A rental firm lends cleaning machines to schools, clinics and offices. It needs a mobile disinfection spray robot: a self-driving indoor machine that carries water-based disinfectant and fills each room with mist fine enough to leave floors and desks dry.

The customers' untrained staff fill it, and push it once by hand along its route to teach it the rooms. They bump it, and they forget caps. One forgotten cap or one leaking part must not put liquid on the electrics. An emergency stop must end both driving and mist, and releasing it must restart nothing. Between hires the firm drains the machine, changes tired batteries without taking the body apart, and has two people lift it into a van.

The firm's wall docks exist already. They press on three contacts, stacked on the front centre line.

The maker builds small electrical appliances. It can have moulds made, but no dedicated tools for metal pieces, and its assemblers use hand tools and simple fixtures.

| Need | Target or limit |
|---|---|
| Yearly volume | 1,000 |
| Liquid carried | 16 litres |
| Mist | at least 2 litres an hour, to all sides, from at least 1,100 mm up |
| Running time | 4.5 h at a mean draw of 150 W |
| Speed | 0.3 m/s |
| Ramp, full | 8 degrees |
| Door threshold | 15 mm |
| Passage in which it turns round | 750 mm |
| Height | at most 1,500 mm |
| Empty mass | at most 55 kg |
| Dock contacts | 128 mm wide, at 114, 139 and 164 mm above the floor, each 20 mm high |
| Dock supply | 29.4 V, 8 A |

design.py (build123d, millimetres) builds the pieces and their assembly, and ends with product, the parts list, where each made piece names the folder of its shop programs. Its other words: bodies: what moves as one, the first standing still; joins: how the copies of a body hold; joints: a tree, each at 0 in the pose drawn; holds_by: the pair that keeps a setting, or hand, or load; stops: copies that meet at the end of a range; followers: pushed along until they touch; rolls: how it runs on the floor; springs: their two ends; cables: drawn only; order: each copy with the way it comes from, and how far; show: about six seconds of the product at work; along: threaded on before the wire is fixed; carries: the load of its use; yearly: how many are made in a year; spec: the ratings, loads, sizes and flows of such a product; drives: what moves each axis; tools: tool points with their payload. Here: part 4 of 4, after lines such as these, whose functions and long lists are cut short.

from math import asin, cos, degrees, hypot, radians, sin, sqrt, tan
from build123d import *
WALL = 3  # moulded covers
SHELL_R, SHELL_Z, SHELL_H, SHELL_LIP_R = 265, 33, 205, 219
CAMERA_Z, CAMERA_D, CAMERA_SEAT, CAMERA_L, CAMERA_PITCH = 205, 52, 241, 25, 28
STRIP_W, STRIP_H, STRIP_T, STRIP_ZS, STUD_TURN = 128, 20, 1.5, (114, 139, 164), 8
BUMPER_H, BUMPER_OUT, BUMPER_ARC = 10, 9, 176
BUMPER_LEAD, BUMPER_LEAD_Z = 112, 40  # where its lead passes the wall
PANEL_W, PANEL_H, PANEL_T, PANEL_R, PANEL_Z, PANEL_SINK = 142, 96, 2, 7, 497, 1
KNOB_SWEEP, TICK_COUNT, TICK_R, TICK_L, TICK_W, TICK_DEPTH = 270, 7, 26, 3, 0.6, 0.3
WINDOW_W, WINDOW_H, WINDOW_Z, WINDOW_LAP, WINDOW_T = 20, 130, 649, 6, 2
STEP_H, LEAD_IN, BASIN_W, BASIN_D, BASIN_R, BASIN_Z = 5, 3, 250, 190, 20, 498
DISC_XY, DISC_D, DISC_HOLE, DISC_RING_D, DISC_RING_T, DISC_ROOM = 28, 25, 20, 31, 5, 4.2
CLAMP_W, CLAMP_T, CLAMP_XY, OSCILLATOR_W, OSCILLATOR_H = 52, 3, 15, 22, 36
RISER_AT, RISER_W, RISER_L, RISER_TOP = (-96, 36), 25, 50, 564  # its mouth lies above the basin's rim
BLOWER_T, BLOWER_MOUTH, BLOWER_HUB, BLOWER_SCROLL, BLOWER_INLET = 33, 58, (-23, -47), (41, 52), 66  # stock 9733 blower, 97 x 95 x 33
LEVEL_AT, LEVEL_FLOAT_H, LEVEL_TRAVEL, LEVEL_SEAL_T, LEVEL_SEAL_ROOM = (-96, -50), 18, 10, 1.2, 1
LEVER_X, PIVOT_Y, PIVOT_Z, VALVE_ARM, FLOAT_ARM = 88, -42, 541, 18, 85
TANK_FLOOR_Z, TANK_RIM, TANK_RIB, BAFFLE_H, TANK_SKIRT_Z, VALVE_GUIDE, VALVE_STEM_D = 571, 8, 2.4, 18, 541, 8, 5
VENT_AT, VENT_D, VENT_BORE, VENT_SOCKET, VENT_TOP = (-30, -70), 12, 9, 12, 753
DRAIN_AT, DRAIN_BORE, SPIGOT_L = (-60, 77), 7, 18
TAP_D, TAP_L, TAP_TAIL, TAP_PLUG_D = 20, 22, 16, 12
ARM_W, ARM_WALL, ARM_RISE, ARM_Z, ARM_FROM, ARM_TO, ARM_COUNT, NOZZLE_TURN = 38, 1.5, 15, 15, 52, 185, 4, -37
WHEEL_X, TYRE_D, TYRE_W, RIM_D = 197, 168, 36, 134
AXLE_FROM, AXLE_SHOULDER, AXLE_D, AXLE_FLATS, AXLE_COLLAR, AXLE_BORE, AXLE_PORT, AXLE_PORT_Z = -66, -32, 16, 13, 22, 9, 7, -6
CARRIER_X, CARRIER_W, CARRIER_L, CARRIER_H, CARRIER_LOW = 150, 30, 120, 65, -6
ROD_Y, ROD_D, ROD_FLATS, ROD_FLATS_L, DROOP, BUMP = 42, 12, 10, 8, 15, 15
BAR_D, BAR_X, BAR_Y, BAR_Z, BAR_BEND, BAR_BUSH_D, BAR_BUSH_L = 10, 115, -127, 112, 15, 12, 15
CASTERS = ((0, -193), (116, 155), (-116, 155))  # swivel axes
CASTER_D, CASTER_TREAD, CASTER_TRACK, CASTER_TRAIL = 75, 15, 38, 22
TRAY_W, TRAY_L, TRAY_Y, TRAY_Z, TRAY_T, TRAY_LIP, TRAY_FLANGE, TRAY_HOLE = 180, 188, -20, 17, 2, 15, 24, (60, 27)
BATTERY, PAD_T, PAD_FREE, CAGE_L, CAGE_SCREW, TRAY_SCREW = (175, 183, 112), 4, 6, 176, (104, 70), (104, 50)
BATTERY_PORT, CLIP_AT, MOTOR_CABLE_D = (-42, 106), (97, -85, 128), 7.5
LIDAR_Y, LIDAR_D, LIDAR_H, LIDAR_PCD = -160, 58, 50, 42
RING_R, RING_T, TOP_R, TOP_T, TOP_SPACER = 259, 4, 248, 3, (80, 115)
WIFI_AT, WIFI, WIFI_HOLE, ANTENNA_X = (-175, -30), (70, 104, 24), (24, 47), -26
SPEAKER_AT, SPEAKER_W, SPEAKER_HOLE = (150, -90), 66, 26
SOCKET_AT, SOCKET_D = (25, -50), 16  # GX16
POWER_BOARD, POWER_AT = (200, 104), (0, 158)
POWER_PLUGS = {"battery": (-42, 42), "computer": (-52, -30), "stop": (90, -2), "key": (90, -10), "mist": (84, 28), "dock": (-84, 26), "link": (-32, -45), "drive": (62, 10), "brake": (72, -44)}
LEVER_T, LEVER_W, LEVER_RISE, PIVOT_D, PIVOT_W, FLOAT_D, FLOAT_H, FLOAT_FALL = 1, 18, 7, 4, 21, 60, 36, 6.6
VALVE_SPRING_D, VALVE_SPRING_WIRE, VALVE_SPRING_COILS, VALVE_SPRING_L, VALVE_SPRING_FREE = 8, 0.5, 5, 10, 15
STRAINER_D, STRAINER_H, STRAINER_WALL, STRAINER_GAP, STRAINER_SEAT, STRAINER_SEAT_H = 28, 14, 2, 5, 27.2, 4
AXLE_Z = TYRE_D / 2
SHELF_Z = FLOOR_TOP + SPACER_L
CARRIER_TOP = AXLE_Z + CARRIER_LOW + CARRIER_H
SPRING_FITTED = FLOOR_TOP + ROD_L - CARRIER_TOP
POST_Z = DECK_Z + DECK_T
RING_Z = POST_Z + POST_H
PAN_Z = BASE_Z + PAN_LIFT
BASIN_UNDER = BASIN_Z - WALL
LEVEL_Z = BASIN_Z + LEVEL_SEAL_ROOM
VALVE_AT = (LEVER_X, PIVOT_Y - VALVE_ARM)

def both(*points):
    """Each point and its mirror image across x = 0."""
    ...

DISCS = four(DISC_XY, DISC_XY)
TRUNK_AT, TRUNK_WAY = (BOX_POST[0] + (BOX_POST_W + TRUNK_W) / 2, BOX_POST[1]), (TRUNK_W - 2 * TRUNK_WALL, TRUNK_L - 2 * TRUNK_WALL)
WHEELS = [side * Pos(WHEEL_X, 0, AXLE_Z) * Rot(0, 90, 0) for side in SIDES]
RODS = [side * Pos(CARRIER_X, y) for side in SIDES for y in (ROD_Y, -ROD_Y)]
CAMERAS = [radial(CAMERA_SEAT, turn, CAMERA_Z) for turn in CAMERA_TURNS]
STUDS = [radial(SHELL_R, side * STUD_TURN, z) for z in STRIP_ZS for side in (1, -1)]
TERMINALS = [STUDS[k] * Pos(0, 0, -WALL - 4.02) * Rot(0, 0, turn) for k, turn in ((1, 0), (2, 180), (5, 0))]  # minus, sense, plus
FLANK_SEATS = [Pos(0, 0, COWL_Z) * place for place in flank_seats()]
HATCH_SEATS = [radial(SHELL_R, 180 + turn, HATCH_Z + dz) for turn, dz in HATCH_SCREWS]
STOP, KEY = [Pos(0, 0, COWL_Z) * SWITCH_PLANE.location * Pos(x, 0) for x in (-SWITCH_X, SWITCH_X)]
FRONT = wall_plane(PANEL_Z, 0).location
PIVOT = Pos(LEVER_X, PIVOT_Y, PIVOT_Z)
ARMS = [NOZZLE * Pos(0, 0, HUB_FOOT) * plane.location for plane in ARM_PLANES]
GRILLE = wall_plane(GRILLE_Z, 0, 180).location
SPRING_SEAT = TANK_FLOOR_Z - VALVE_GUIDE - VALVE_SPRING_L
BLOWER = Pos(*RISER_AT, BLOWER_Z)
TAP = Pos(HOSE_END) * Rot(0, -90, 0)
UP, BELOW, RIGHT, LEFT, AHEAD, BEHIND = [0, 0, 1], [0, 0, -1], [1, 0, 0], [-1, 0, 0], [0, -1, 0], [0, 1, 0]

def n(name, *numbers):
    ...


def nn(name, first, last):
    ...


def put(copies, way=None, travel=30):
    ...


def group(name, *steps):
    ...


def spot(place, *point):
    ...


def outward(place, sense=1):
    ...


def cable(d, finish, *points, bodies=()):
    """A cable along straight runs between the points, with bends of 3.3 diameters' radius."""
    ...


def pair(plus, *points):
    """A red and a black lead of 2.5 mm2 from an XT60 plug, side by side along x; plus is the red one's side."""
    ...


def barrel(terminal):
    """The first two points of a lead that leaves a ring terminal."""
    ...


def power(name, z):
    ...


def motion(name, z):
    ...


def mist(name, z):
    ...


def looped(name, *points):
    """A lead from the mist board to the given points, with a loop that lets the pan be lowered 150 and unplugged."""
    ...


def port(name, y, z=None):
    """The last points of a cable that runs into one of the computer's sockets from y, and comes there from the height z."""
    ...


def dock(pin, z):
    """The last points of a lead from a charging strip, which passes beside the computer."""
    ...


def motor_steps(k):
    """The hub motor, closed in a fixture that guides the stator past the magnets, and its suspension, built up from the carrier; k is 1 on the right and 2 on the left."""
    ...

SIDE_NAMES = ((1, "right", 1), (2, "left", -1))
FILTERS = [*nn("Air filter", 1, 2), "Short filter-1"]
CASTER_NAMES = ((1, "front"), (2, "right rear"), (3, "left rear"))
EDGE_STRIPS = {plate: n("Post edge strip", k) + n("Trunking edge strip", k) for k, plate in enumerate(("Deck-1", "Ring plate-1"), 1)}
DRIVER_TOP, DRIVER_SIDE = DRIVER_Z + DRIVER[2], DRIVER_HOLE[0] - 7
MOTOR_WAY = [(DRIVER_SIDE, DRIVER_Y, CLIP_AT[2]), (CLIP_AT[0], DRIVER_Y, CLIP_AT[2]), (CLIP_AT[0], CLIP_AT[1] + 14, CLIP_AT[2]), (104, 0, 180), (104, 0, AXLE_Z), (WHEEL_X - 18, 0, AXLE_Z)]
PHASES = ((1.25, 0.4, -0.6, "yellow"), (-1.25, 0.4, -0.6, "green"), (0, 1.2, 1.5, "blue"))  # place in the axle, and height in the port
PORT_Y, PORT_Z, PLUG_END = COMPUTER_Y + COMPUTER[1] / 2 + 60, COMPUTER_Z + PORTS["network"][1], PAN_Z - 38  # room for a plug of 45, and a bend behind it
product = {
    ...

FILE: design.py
    "bodies": {
        "chassis": ["Floor plate-1"],
        **{f"{side} carrier": [f"{name}-{k}" for name in ("Carrier", "Axle", "Axle cap", "Shim", "Bar bush", "Stator", "Encoder board", "Hub bearing inner", "Cover bearing inner")]
           + n("Cap screw", 2 * k - 1, 2 * k) + n("Grommet", 2 * k - 1, 2 * k) + nn("Bush", 4 * k - 3, 4 * k) for k, side, _ in SIDE_NAMES},
        **{f"{side} wheel": [f"{name}-{k}" for name in ("Wheel hub", "Tyre", "Magnet ring", "Hub cover", "Encoder ring", "Shaft seal", "Hub bearing outer", "Cover bearing outer")] + nn("Cover screw", 6 * k - 5, 6 * k) for k, side, _ in SIDE_NAMES},
        **{f"{name} fork": n("Caster fork", k) for k, name in CASTER_NAMES}, **{f"{name} caster": n("Caster wheels", k) for k, name in CASTER_NAMES},
        "knob": ["Knob-1", "Potentiometer shaft-1"], "float": ["Float lever-1", "Float-1", "Float screw-1"], "poppet": ["Valve stem-1", "Valve seal-1", "Valve clip-1"],
        "level float": ["Level float-1"], "stop button": ["Stop button-1"], "key": ["Power key-1"], "tap": ["Tap lever-1"],
    },
    "joins": [
        *[[f"{a}-{k}", f"{b}-{k}", how] for k in (1, 2) for a, b, how in (
            ("Tyre", "Wheel hub", "press"), ("Magnet ring", "Wheel hub", "glue"), ("Encoder ring", "Hub cover", "glue"), ("Hub bearing outer", "Wheel hub", "press"), ("Cover bearing outer", "Hub cover", "press"),
            ("Shaft seal", "Hub cover", "press"), ("Stator", "Axle", "press"), ("Bar bush", "Carrier", "press"))],
        *[[f"Grommet-{k}", f"Axle-{(k + 1) // 2}", "press"] for k in range(1, 5)],
        *[[f"{a}-{k}", f"{b}-{k}", "press"] for k in range(1, 5) for a, b in (("Droop stop", "Guide rod"), ("Bump stop", "Guide rod"))],
        *[[f"Bush-{k}", f"Carrier-{(k + 3) // 4}", "glue"] for k in range(1, 9)],  # retaining compound
        *[[f"Standoff-{k}", "Battery cage-1" if k <= 6 else "Bottom pan-1", "press"] for k in range(1, 13)],  # self-clinching
        *[[standoff, "Battery cage-1", "press"] for standoff in nn("Computer standoff", 1, 4)],  # self-clinching
        *[[nut, "Bottom pan-1", "press"] for nut in nn("Clinch nut", 1, 6)], *[[nut, "Blower bracket-1", "press"] for nut in nn("Ear nut", 1, 2)],  # self-clinching
        *[[clip, "Battery cage-1", "glue"] for clip in nn("Cable clip", 1, 2)], *[[plug, "Cowl-1", "snap"] for plug in nn("Flank plug", 1, 2)],
        *[[f"Stud-{k}", f"Charging strip-{(k + 1) // 2}", "weld"] for k in range(1, 7)],  # capacitor-discharge
        *[[insert, "Rear shell-1", "press"] for insert in nn("Hatch insert", 1, 4)],  # knurled, and melted into the wall
        *[[strip, plate, "glue"] for plate, strips in EDGE_STRIPS.items() for strip in strips],
        ["Battery pad-1", "Battery cage-1", "glue"], ["Trunking-1", "Box post-1", "glue"], ["Bumper-1", "Front shell-1", "glue"], ["Panel-1", "Atomizer housing-1", "glue"],  # adhesive tape
        ["Knob-1", "Potentiometer shaft-1", "press"],  # the shaft's knurl is drawn plain
        ["Grille-1", "Atomizer housing-1", "snap"], ["Atomizer housing-1", "Top plate-1", "rests"],
        *[[pad, "Grille-1", "glue"] for pad in FILTERS], *[[piece, "Atomizer housing-1", "glue"] for piece in ("Cowl seal-1", "Blower gasket-1", "Hose clip-1")],  # self-adhesive
        ["Drain hose-1", "Atomizer housing-1", "glue"], ["Drain tap-1", "Drain hose-1", "glue"],  # solvent cement
        ["Drain hose-1", "Hose clip-1", "clamp"],
        ["Tank floor-1", "Tank shell-1", "glue"], ["Window-1", "Tank shell-1", "glue"], ["Vent pipe-1", "Tank floor-1", "glue"],  # solvent cement, airtight round the rim and round the duct
        ["Strainer-1", "Tank floor-1", "press"], *[[plug, "Tank shell-1", "press"] for plug in nn("Fill plug", 1, 2)],
        ["Tank shell-1", "Atomizer housing-1", "rests"], ["Valve seal-1", "Valve stem-1", "press"],  # the seal is stretched into its groove
        ["Right lid-1", "Tank shell-1", "rests"], ["Left lid-1", "Tank shell-1", "rests"], ["Collar-1", "Right lid-1", "rests"], ["Collar-1", "Left lid-1", "rests"],
        ["Mist pipe-1", "Tank floor-1", "rests"], ["Nozzle foot-1", "Mist pipe-1", "rests"],  # push fits: each stands on a shoulder, gripped by an O-ring, and pulls out by hand
        ["Pipe O-ring-1", "Tank floor-1", "press"], ["Nozzle O-ring-1", "Nozzle foot-1", "press"],
        *[[piece, "Nozzle hub-1", "glue"] for piece in ["Nozzle foot-1", *nn("Arm sleeve", 1, ARM_COUNT)]],  # solvent cement
        *[[f"Nozzle arm-{k}", f"Arm sleeve-{k}", "glue"] for k in range(1, ARM_COUNT + 1)],
    ],
    "joints": [
        *[{"name": f"{side} suspension", "type": "slide", "on": "chassis", "moves": f"{side} carrier", "at": [s * CARRIER_X, 0, AXLE_Z], "axis": UP, "range": [-DROOP, BUMP]} for _, side, s in SIDE_NAMES],
        *[{"name": f"{side} wheel", "type": "hinge", "on": f"{side} carrier", "moves": f"{side} wheel", "at": [s * WHEEL_X, 0, AXLE_Z], "axis": RIGHT} for _, side, s in SIDE_NAMES],
        *[{"name": f"{name} swivel", "type": "hinge", "on": "chassis", "moves": f"{name} fork", "at": [*CASTERS[k - 1], SHELF_Z - 11], "axis": UP} for k, name in CASTER_NAMES],
        *[{"name": f"{name} caster", "type": "hinge", "on": f"{name} fork", "moves": f"{name} caster", "at": [CASTERS[k - 1][0], CASTERS[k - 1][1] + CASTER_TRAIL, CASTER_D / 2], "axis": RIGHT} for k, name in CASTER_NAMES],
        {"name": "mist knob", "type": "hinge", "on": "chassis", "moves": "knob", "at": spot(FRONT, 0, 0, 0), "axis": outward(FRONT, -1), "range": [-KNOB_SWEEP / 2, KNOB_SWEEP / 2], "holds_by": ["Potentiometer-1", "Potentiometer shaft-1"]},
        {"name": "float lever", "type": "hinge", "on": "chassis", "moves": "float", "at": spot(PIVOT, 0, 0, 0), "axis": LEFT, "range": [0, FLOAT_FALL], "holds_by": "load"},  # in an overfilled basin it rises a little off the shut poppet
        {"name": "valve", "type": "slide", "on": "chassis", "moves": "poppet", "at": [*VALVE_AT, TANK_FLOOR_Z], "axis": UP, "range": [0, 2.5]},  # the lift that the lever gives; a finger can push it further
        {"name": "level float", "type": "slide", "on": "chassis", "moves": "level float", "at": [*LEVEL_AT, BASIN_Z + 20], "axis": UP, "range": [-LEVEL_TRAVEL, 0], "holds_by": "load"},
        {"name": "stop", "type": "slide", "on": "chassis", "moves": "stop button", "at": spot(STOP, 0, 0, 0), "axis": outward(STOP, -1), "range": [0, 4], "holds_by": ["Stop switch-1", "Stop button-1"]},
        {"name": "key", "type": "hinge", "on": "chassis", "moves": "key", "at": spot(KEY, 0, 0, 0), "axis": outward(KEY), "range": [0, 90], "holds_by": ["Key switch-1", "Power key-1"]},
        {"name": "drain tap", "type": "hinge", "on": "chassis", "moves": "tap", "at": spot(TAP, 0, 0, TAP_L / 2), "axis": BEHIND, "range": [0, 90], "holds_by": ["Drain tap-1", "Tap lever-1"]},
    ],
    "stops": [
        *[{"joint": f"{side} suspension", "at": -DROOP, "between": [f"Carrier-{k}", f"Droop stop-{2 * k}"]} for k, side, _ in SIDE_NAMES],
        *[{"joint": f"{side} suspension", "at": BUMP, "between": [f"Carrier-{k}", f"Bump stop-{2 * k}"]} for k, side, _ in SIDE_NAMES],
        {"joint": "float lever", "at": FLOAT_FALL, "between": ["Float-1", "Atomizer housing-1"]},
    ],
    "followers": [{"joint": "valve", "between": ["Valve stem-1", "Float lever-1"], "toward": -1}],
    "springs": [
        *[{"copy": f"Wheel spring-{k + 1}", "from": [f"{SIDE_NAMES[k // 2][1]} carrier", spot(place, 0, 0, CARRIER_TOP)], "to": ["chassis", spot(place, 0, 0, CARRIER_TOP + SPRING_FITTED)]} for k, place in enumerate(RODS)],
        {"copy": "Anti-roll bar-1", "from": ["right carrier", [CARRIER_X, 0, BAR_Z]], "to": ["left carrier", [-CARRIER_X, 0, BAR_Z]]},
        {"copy": "Valve spring-1", "from": ["poppet", [*VALVE_AT, SPRING_SEAT]], "to": ["chassis", [*VALVE_AT, SPRING_SEAT + VALVE_SPRING_L]]},
    ],
    "rolls": {"along": AHEAD, "wheels": [*[[f"{side} wheel", f"Tyre-{k}"] for k, side, _ in SIDE_NAMES], *[[f"{name} caster", f"Caster wheels-{k}"] for k, name in CASTER_NAMES]]},
    # The driver brakes electrically, and keeps to 0.5 m/s2. Until the motion board arms, and whenever it trips, the stop is pressed, the key is off or the battery is flat,
    # two relays short the windings: the robot stops, creeps on a slope, and can still be pushed slowly. For mapping it is pushed armed, with the driver idle.
    "drives": [{"joint": f"{side} wheel", "by": [f"Stator-{k}", f"Magnet ring-{k}"], "rated": 6, "peak": 15, "speed": 205, "brake": False} for k, side, _ in SIDE_NAMES],
    "tools": [{"on": "Tank floor-1", "at": [0, 0, WINDOW_Z], "payload_kg": 16}],
    "carries": [{"on": ["Tank floor-1"], "newtons": 160}],
    # Rails
    #   Battery, 25.9 V, 20 A peak: battery -> power board, 25 A fuse. A 3 A fuse and the key switch feed both converters and the stop button.
    #   Dock, 29.4 V, 8 A: strips (minus, sense, plus) -> power board, 10 A fuse, charge relay. The dock ties sense to plus, and so closes that relay
    #     itself, with a flat battery or the key off too; the motion board can hold it open.
    #   Drives, 25.9 V, 13 A peak: two stop relays in series -> motor driver -> each stator by three leads of 1.5 mm2 (19 A for seconds),
    #     and its Hall sensors and encoder by one of eight cores, all in one cable through the axle.
    #   Mist, 25.9 V, 5 A: stop relays, 7.5 A fuse -> power plug -> mist board -> four atomizers (25 W, each with its own fuse, switch and oscillator)
    #     and a converter of its own, whose 12 V feed the blower (0.6 A) and the controller's 5 V regulator.
    #   12 V, 2 A: power board -> computer -> three cameras and lidar (USB), Wi-Fi unit, speaker.
    #   5 V, 0.5 A: power board -> motion board, which reads the bumper, commands the driver (CAN) and enables the mist board.
    #   The coils of the stop relays and of the two brake relays, whose closed contacts short the phases (brake cable, eight cores), and the driver's
    #     enable input need both the stop button and the motion board's ARM. Either cuts drives and mist and brakes the wheels; the computer stays on.
    #   Precharge, 1.2 A peak: stop button -> 0.2 A PTC -> a switch that the motion board pulses -> 22 ohm -> drives. Releasing the stop does nothing:
    #     after a reset the motion board sees that neither stop relay is welded, precharges for 0.5 s, and arms only if the bus has come up.
    #   The mist board's controller reads the level switch, which keeps the transducers from running dry, and the potentiometer, which sets their duty.
    #   A cable that stands alone holds all the cores of its circuit, and its keyed plugs at boards and bought units are not drawn
    "cables": [
        *pair(1, *power("battery", 175), *[(BATTERY_PORT[0], y, z) for y, z in ((172, 175), (150, 143), (96, 143), (96, BATTERY_PORT[1]), (TRAY_Y + BATTERY[1] / 2 + 10, BATTERY_PORT[1]))]),
        *pair(1, *power("drive", 196), (52, -160, 196), (52, -160, DRIVER_TOP)),
        cable(8, "grey", *power("brake", 165), (POWER_PLUGS["brake"][0], -170, 165), (45, -215, 165), (45, -215, DRIVER_TOP)),
        *[cable(MOTOR_CABLE_D, "black", *[(s * x, y, z) for x, y, z in MOTOR_WAY], bodies=[f"{side} carrier"] * 3) for _, side, s in SIDE_NAMES],
        *[cable(2.4, colour, *[spot(WHEELS[k - 1], x, *p) for p in ((y, -18), (y, AXLE_PORT_Z + z), (36, AXLE_PORT_Z + z))], bodies=[f"{side} carrier"] * 3) for k, side, _ in SIDE_NAMES for x, y, z, colour in PHASES],
        *[cable(3, "grey", *[spot(WHEELS[k - 1], 0, *p) for p in ((-0.8, -18), (-0.8, AXLE_PORT_Z + 1), (-19, AXLE_PORT_Z + 1), (-29, -11))], bodies=[f"{side} carrier"] * 4) for k, side, _ in SIDE_NAMES],
        cable(3, "black", *barrel(TERMINALS[0]), (-8, -250, 148), (-62, -140, 148), (-66, -110, 180), *dock(-1, 180)),
        cable(2, "yellow", *barrel(TERMINALS[1]), (8, -200, 186), (-56, -130, 186), *dock(0, 186)),
        cable(3, "red", *barrel(TERMINALS[2]), (-8, -215, STRIP_ZS[2]), (-50, -130, 172), *dock(1, 172)),
        cable(5, "grey", *power("link", 213), *motion("link", 213)[::-1]),
        cable(4, "grey", *motion("driver", 176), (24, -160, 176), (24, -160, DRIVER_TOP)),
        cable(3, "black", *motion("bumper", 196), (-BUMPER_LEAD, -212, 196), (-BUMPER_LEAD, -212, BUMPER_LEAD_Z), (-BUMPER_LEAD, -sqrt(SHELL_R**2 - BUMPER_LEAD**2), BUMPER_LEAD_Z)),
        cable(4, "red", power("computer", 0)[0], *port("supply", POWER_AT[1] + POWER_PLUGS["computer"][1])),
        cable(4, "grey", *motion("computer", 196), *port("serial", PORT_Y, 196)),
        cable(4, "black", spot(CAMERAS[0], 0, 0, 0), (0, -190, CAMERA_Z), *port("front camera", PORT_Y, CAMERA_Z)),
        *[cable(4, "black", spot(CAMERAS[k], 0, 0, 0), (s * 90, 0, CAMERA_Z), *port(f"{side} camera", PORT_Y, CAMERA_Z)) for k, side, s in SIDE_NAMES],
        cable(4, "black", (0, LIDAR_Y, POST_Z), (0, LIDAR_Y, 215), *port("lidar", PORT_Y, 215)),
        cable(5, "blue", *port("network", 140)[::-1], (121, 140, PORT_Z), (121, 140, 338), (95, 92, 338), (WIFI_AT[0], 85, 304), (WIFI_AT[0], WIFI_AT[1] + WIFI_HOLE[1] - 5, 304)),
        cable(3, "black", *port("speaker", 129)[::-1], (121, 129, PORT_Z), (121, 129, 340), (*SPEAKER_AT, 340), (*SPEAKER_AT, RING_Z + RING_T + 28)),
        cable(4, "yellow", *power("stop", 174), (113, 140, 174), (113, 140, 334), spot(STOP, 0, 0, -105), spot(STOP, 0, 0, -38)),  # this lead and the next three dip to a drip loop before they enter post or trunking
        cable(4, "black", *power("key", 186), (113, 130, 186), (113, 130, 322), spot(KEY, 0, 0, -112), spot(KEY, 0, 0, -38)),
        cable(6, "red", *power("mist", 196), (TRUNK_AT[0], 143, 196), (TRUNK_AT[0], 143, 330), (190, 30, 320), (SOCKET_AT[0], 60, 296), (*SOCKET_AT, 298), (*SOCKET_AT, PLUG_END)),
        cable(5, "grey", *motion("mist", 212), (TRUNK_AT[0], 90, 212), (TRUNK_AT[0], 126, 212), (TRUNK_AT[0], 126, 316), (110, 80, 312), (-100, 70, 305), (-100, SOCKET_AT[1], 300), (-SOCKET_AT[0], SOCKET_AT[1], 300), (-SOCKET_AT[0], SOCKET_AT[1], PLUG_END)),
        *[cable(d, colour, *mist(name, z), (x, y, z), (x, y, PAN_Z + 13)) for d, colour, name, z, (x, y) in zip((6, 5), ("red", "grey"), ("power", "signal"), (398, 410), both(SOCKET_AT))],
        cable(3, "grey", *looped("knob", (0, -110, PANEL_Z - 40), spot(FRONT, 0, 0, -WALL - 40), spot(FRONT, 0, 0, -WALL - 12))),
        cable(2, "black", *looped("level", (*LEVEL_AT, LEVEL_Z - 12))),
        cable(2, "red", *looped("blower", spot(BLOWER, 0, BLOWER_HUB[0], BLOWER_HUB[1] - (BLOWER_SCROLL[0] + 2 * BLOWER_SCROLL[1]) / 3))),
        *[cable(3, "yellow", *looped(f"disc {k}", (x - 20, y, BASIN_UNDER - DISC_ROOM - CLAMP_T - OSCILLATOR_H))) for k, (x, y) in enumerate(DISCS, 1)],
    ],
    "order": [
        *motor_steps(1), *motor_steps(2), group("drives", put("Anti-roll bar-1"), put("@drive 1", RIGHT), put("@drive 2", LEFT)),
        *[group(f"{name} shelf", put(f"{name} shelf-1"), *[put(n("Caster plate", k) + n("Caster fork", k) + n("Caster wheels", k), BELOW) for k in casters], put(nn("Caster screw", 4 * casters[0] - 3, 4 * casters[-1]), BELOW, 12))
          for name, casters in (("Front", (1,)), ("Rear", (2, 3)))],
        group("cage", put("Battery cage-1"), put(nn("Standoff", 1, 6) + nn("Computer standoff", 1, 4), BELOW, 15), put("Battery pad-1", BELOW, 110), put("Cable clip-1", RIGHT), put("Cable clip-2", LEFT),
              put(["Computer-1", "Motion board-1"], UP), put(nn("Board screw", 7, 12) + nn("Case screw", 5, 8), UP, 12)),
        group("battery", put("Battery tray-1"), put("Battery-1", UP)),
        group("deck", put("Deck-1"), put(EDGE_STRIPS["Deck-1"], BELOW, 10),
              *[step for k, place in enumerate(CAMERAS, 1) for step in (put(n("Camera", k) + n("Camera glass", k), outward(place)), put(n("Camera screw", 2 * k - 1, 2 * k), outward(place, -1), 15))],
              put("Lidar-1", UP), put(nn("Lidar screw", 1, 3), BELOW), put(nn("Hex post", 1, 3) + nn("Box post", 1, 2), UP), put(nn("Hex post screw", 1, 3) + nn("Box post screw", 1, 4), BELOW), put("Trunking-1", RIGHT)),
        *[group(f"strip {k}", put(f"Charging strip-{k}"), put(n("Stud", 2 * k - 1, 2 * k), BEHIND)) for k in (1, 2, 3)],
        group("front shell", put("Front shell-1"), *[put(f"@strip {k}", AHEAD) for k in (1, 2, 3)],
              *[put(n(name, *range(k, 7, 2)), outward(STUDS[k - 1], -1), 15) for name in ("Stud washer", "Stud nut") for k in (1, 2)],
              *[put(f"{name}-{k}", outward(place, -1), 15) for name in ("Ring terminal", "Terminal nut") for k, place in enumerate(TERMINALS, 1)], put("Bumper-1", BELOW)),
        group("rear shell", put("Rear shell-1"), *[put(n("Hatch insert", k, k + 1), outward(HATCH_SEATS[k]), 10) for k in (1, 3)]),
        group("ring plate", put("Ring plate-1"), put(EDGE_STRIPS["Ring plate-1"], UP, 10), put(nn("Handle", 1, 2), BELOW), put(nn("Handle screw", 1, 4), BELOW), put(nn("Handle nut", 1, 4), UP, 12), put(["Wifi unit-1", "Speaker-1"], UP), put(nn("Unit screw", 1, 8), UP, 12), put(nn("Top spacer", 1, 4), UP), put(nn("Ring screw", 1, 4), BELOW)),
        group("cowl", put("Cowl-1"), *[put(f"Flank plug-{k}", outward(place), 12) for k, place in enumerate(FLANK_SEATS, 1)],
              put(["Stop switch-1", "Stop button-1"], outward(STOP), 50), put(["Key switch-1", "Power key-1"], outward(KEY), 50), put(nn("Switch nut", 1, 2), outward(STOP, -1), 36),
              put("Top plate-1", BELOW, 90), put(nn("Cowl screw", 1, 6), BELOW), put("@ring plate", BELOW, 130), put(nn("Top screw", 1, 4), UP)),
        group("pan", put("Bottom pan-1"), put(nn("Clinch nut", 1, 3), LEFT, 10), put(nn("Clinch nut", 4, 6), RIGHT, 10), put(nn("Standoff", 7, 12), BELOW, 15), put(nn("Dowel", 1, 4), BELOW), put(nn("Dowel screw", 1, 4), UP), put(nn("Socket", 1, 2), BELOW), put(nn("Socket nut", 1, 2), UP),
              put("Mist board-1", UP), put(nn("Board screw", 13, 18), UP)),
        group("grille", put("Grille-1"), put(FILTERS, outward(GRILLE, -1), 15)),
        group("blower", put("Blower bracket-1"), put(nn("Ear nut", 1, 2), RIGHT, 10), put("Blower-1", LEFT), put(nn("Ear screw", 1, 2), LEFT, 40)),
        group("drain", put("Drain hose-1"), put("Hose clip-1", LEFT, 35), put(["Drain tap-1", "Tap lever-1"], LEFT, 20)),
        group("float", put("Float lever-1"), put("Float-1", BELOW), put("Float screw-1", UP)),

        group("atomizer", put("Atomizer housing-1"), *[put(n("Transducer", k) + n("Transducer seal", k) + n("Oscillator", k), BELOW, 150) for k in range(1, 5)], put(nn("Clamp screw", 1, 16), BELOW),
              put("@drain", BELOW, 190), put("Cowl seal-1", UP, 170),
              put("Level seal-1", UP, 90), put(["Level switch-1", "Level float-1"], UP, 90), put("Level nut-1", BELOW), put("Blower gasket-1", BELOW, 150), put("@blower", BELOW, 150), put(nn("Blower screw", 1, 2), BELOW, 12),
              put("Pivot bracket-1", UP, 60), put(nn("Bracket screw", 1, 2), UP), put("@float", UP, 60), put("Pivot pin-1", LEFT, 28), put("Pivot clip-1", UP),
              {"put": ["Potentiometer-1", "Potentiometer shaft-1"], "path": [[0, 25, -0.65], [0, 0, -170]]}, put("Potentiometer nut-1", outward(FRONT)), put("Panel-1", outward(FRONT)), put("Knob-1", outward(FRONT)),
              put("@grille", outward(GRILLE)), put("@pan", BELOW, 60), put(n("Pan screw", 1, 2, 3), RIGHT), put(n("Pan screw", 4, 5, 6), LEFT), put(nn("Plug", 1, 2), BELOW)),
        group("poppet", put("Valve stem-1"), put("Valve seal-1", BELOW, 40)),
        group("tank floor", put("Tank floor-1"), put("@poppet", UP, 40), put("Valve spring-1", BELOW), put("Valve clip-1", LEFT, 15), put("Pipe O-ring-1", UP, 15), put(["Strainer-1", "Vent pipe-1"], UP, 20)),
        group("tank", put("Tank shell-1"), {"put": ["Window-1"], "path": [[0, 10, 0], [0, 0, -180]]}, put("@tank floor", BELOW, 230), put(nn("Fill plug", 1, 2), UP)),
        group("nozzle", put("Nozzle hub-1"), put("Nozzle foot-1", BELOW), put("Nozzle O-ring-1", BELOW, 15), *[put(f"{name}-{k}", outward(place)) for k, place in enumerate(ARMS, 1) for name in ("Arm sleeve", "Nozzle arm")]),
        put("Floor plate-1"), put(nn("Shelf spacer", 1, 8), UP), put(nn("Floor screw", 1, 8), BELOW), put("@Front shelf", UP, 110), put("@Rear shelf", UP, 110), put(nn("Shelf screw", 1, 8), UP),
        put(nn("Driver washer", 1, 4), UP), put("Motor driver-1", UP), put(nn("Case screw", 1, 4), UP, 12), put(nn("Board spacer", 1, 6), UP), put("Power board-1", UP), put(nn("Board screw", 1, 6), UP),
        put("@cage", UP, 130), put(nn("Cage screw", 1, 4), UP, 12), put(nn("Upright", 1, 4), UP), put(nn("Upright screw", 1, 8), BELOW),
        put(nn("Bar block", 1, 2), UP), put("@drives", UP, 240), put(nn("Rod foot screw", 1, 4), BELOW), put(nn("Bridge screw", 1, 4), UP), put(nn("Bar block", 3, 4), UP), put(nn("Block screw", 1, 4), UP),
        put("@battery", BELOW, 130), put(nn("Tray screw", 1, 4), BELOW, 12),
        put("@deck", UP, 70), put(nn("Deck screw", 1, 4), UP), put("@cowl", UP), put(nn("Hex post screw", 4, 6) + nn("Box post screw", 5, 8), UP, 80),
        # the leads are plugged while the drum is open; the battery's comes last, through the hatch
        put("@front shell", AHEAD, 280), put(nn("Front shell screw", 1, 8), AHEAD, 40), put("@rear shell", BEHIND, 280), put(nn("Rear shell screw", 1, 4), BEHIND, 40),
        put("Hatch-1", BEHIND), *[put(n("Hatch screw", k, k + 1), outward(HATCH_SEATS[k]), 12) for k in (1, 3)],
        put("@atomizer", UP, 140), put("@tank", UP), put(["Right lid-1", "Left lid-1"], UP), put("Collar-1", UP), put("Mist pipe-1", UP, 70), put("@nozzle", UP, 40),
    ],
    "show": [
        {"move": {"key": 90, "mist knob": 120}, "seconds": 1},
        {"move": {"roll": 450, "float lever": FLOAT_FALL}, "seconds": 1.5},
        {"move": {"right suspension": BUMP - 3, "left suspension": BUMP - 3}, "seconds": 0.4},
        {"move": {"right suspension": 0, "left suspension": 0}, "seconds": 0.4},
        {"move": {"roll": 900, "float lever": 0}, "seconds": 1.5},
        {"move": {"front swivel": 180, "right rear swivel": 180, "left rear swivel": 180, "mist knob": -120}, "seconds": 1},
    ],
    "spec": {"size": [2 * (SHELL_R + BUMPER_OUT), 2 * SHELL_R + BUMPER_OUT, 1340], "grams": 48400, "volts": 25.9, "watts": 150, "run_hours": 4.5, "flows": [
        {"of": "air", "bar": 0.002, "in": [*RISER_AT, BASIN_Z - 30], "out": spot(ARMS[0], 0, 0, ARM_TO - 5), "bore": 20},
        {"of": "water", "bar": 0.02, "in": [*VALVE_AT, TANK_FLOOR_Z + WALL + STRAINER_H + 5], "out": [*VALVE_AT, PIVOT_Z - 15], "open": {"float lever": FLOAT_FALL}, "shut": {"float lever": 0}, "bore": 2},
        {"of": "water", "bar": 0.002, "in": [*DRAIN_AT, BASIN_UNDER], "out": spot(TAP, 0, 0, 3 - TAP_TAIL), "bore": 6},
        {"of": "water", "bar": 0.002, "in": spot(TAP, 0, 0, 3 - TAP_TAIL), "out": spot(TAP, 0, 0, TAP_L + TAP_TAIL - 3), "open": {"drain tap": 90}, "shut": {"drain tap": 0}, "bore": 6},
        {"of": "air", "bar": 0.002, "in": [*VENT_AT, TANK_SKIRT_Z + 3], "out": [*VENT_AT, VENT_TOP - 3], "bore": 6},
    ]},
}
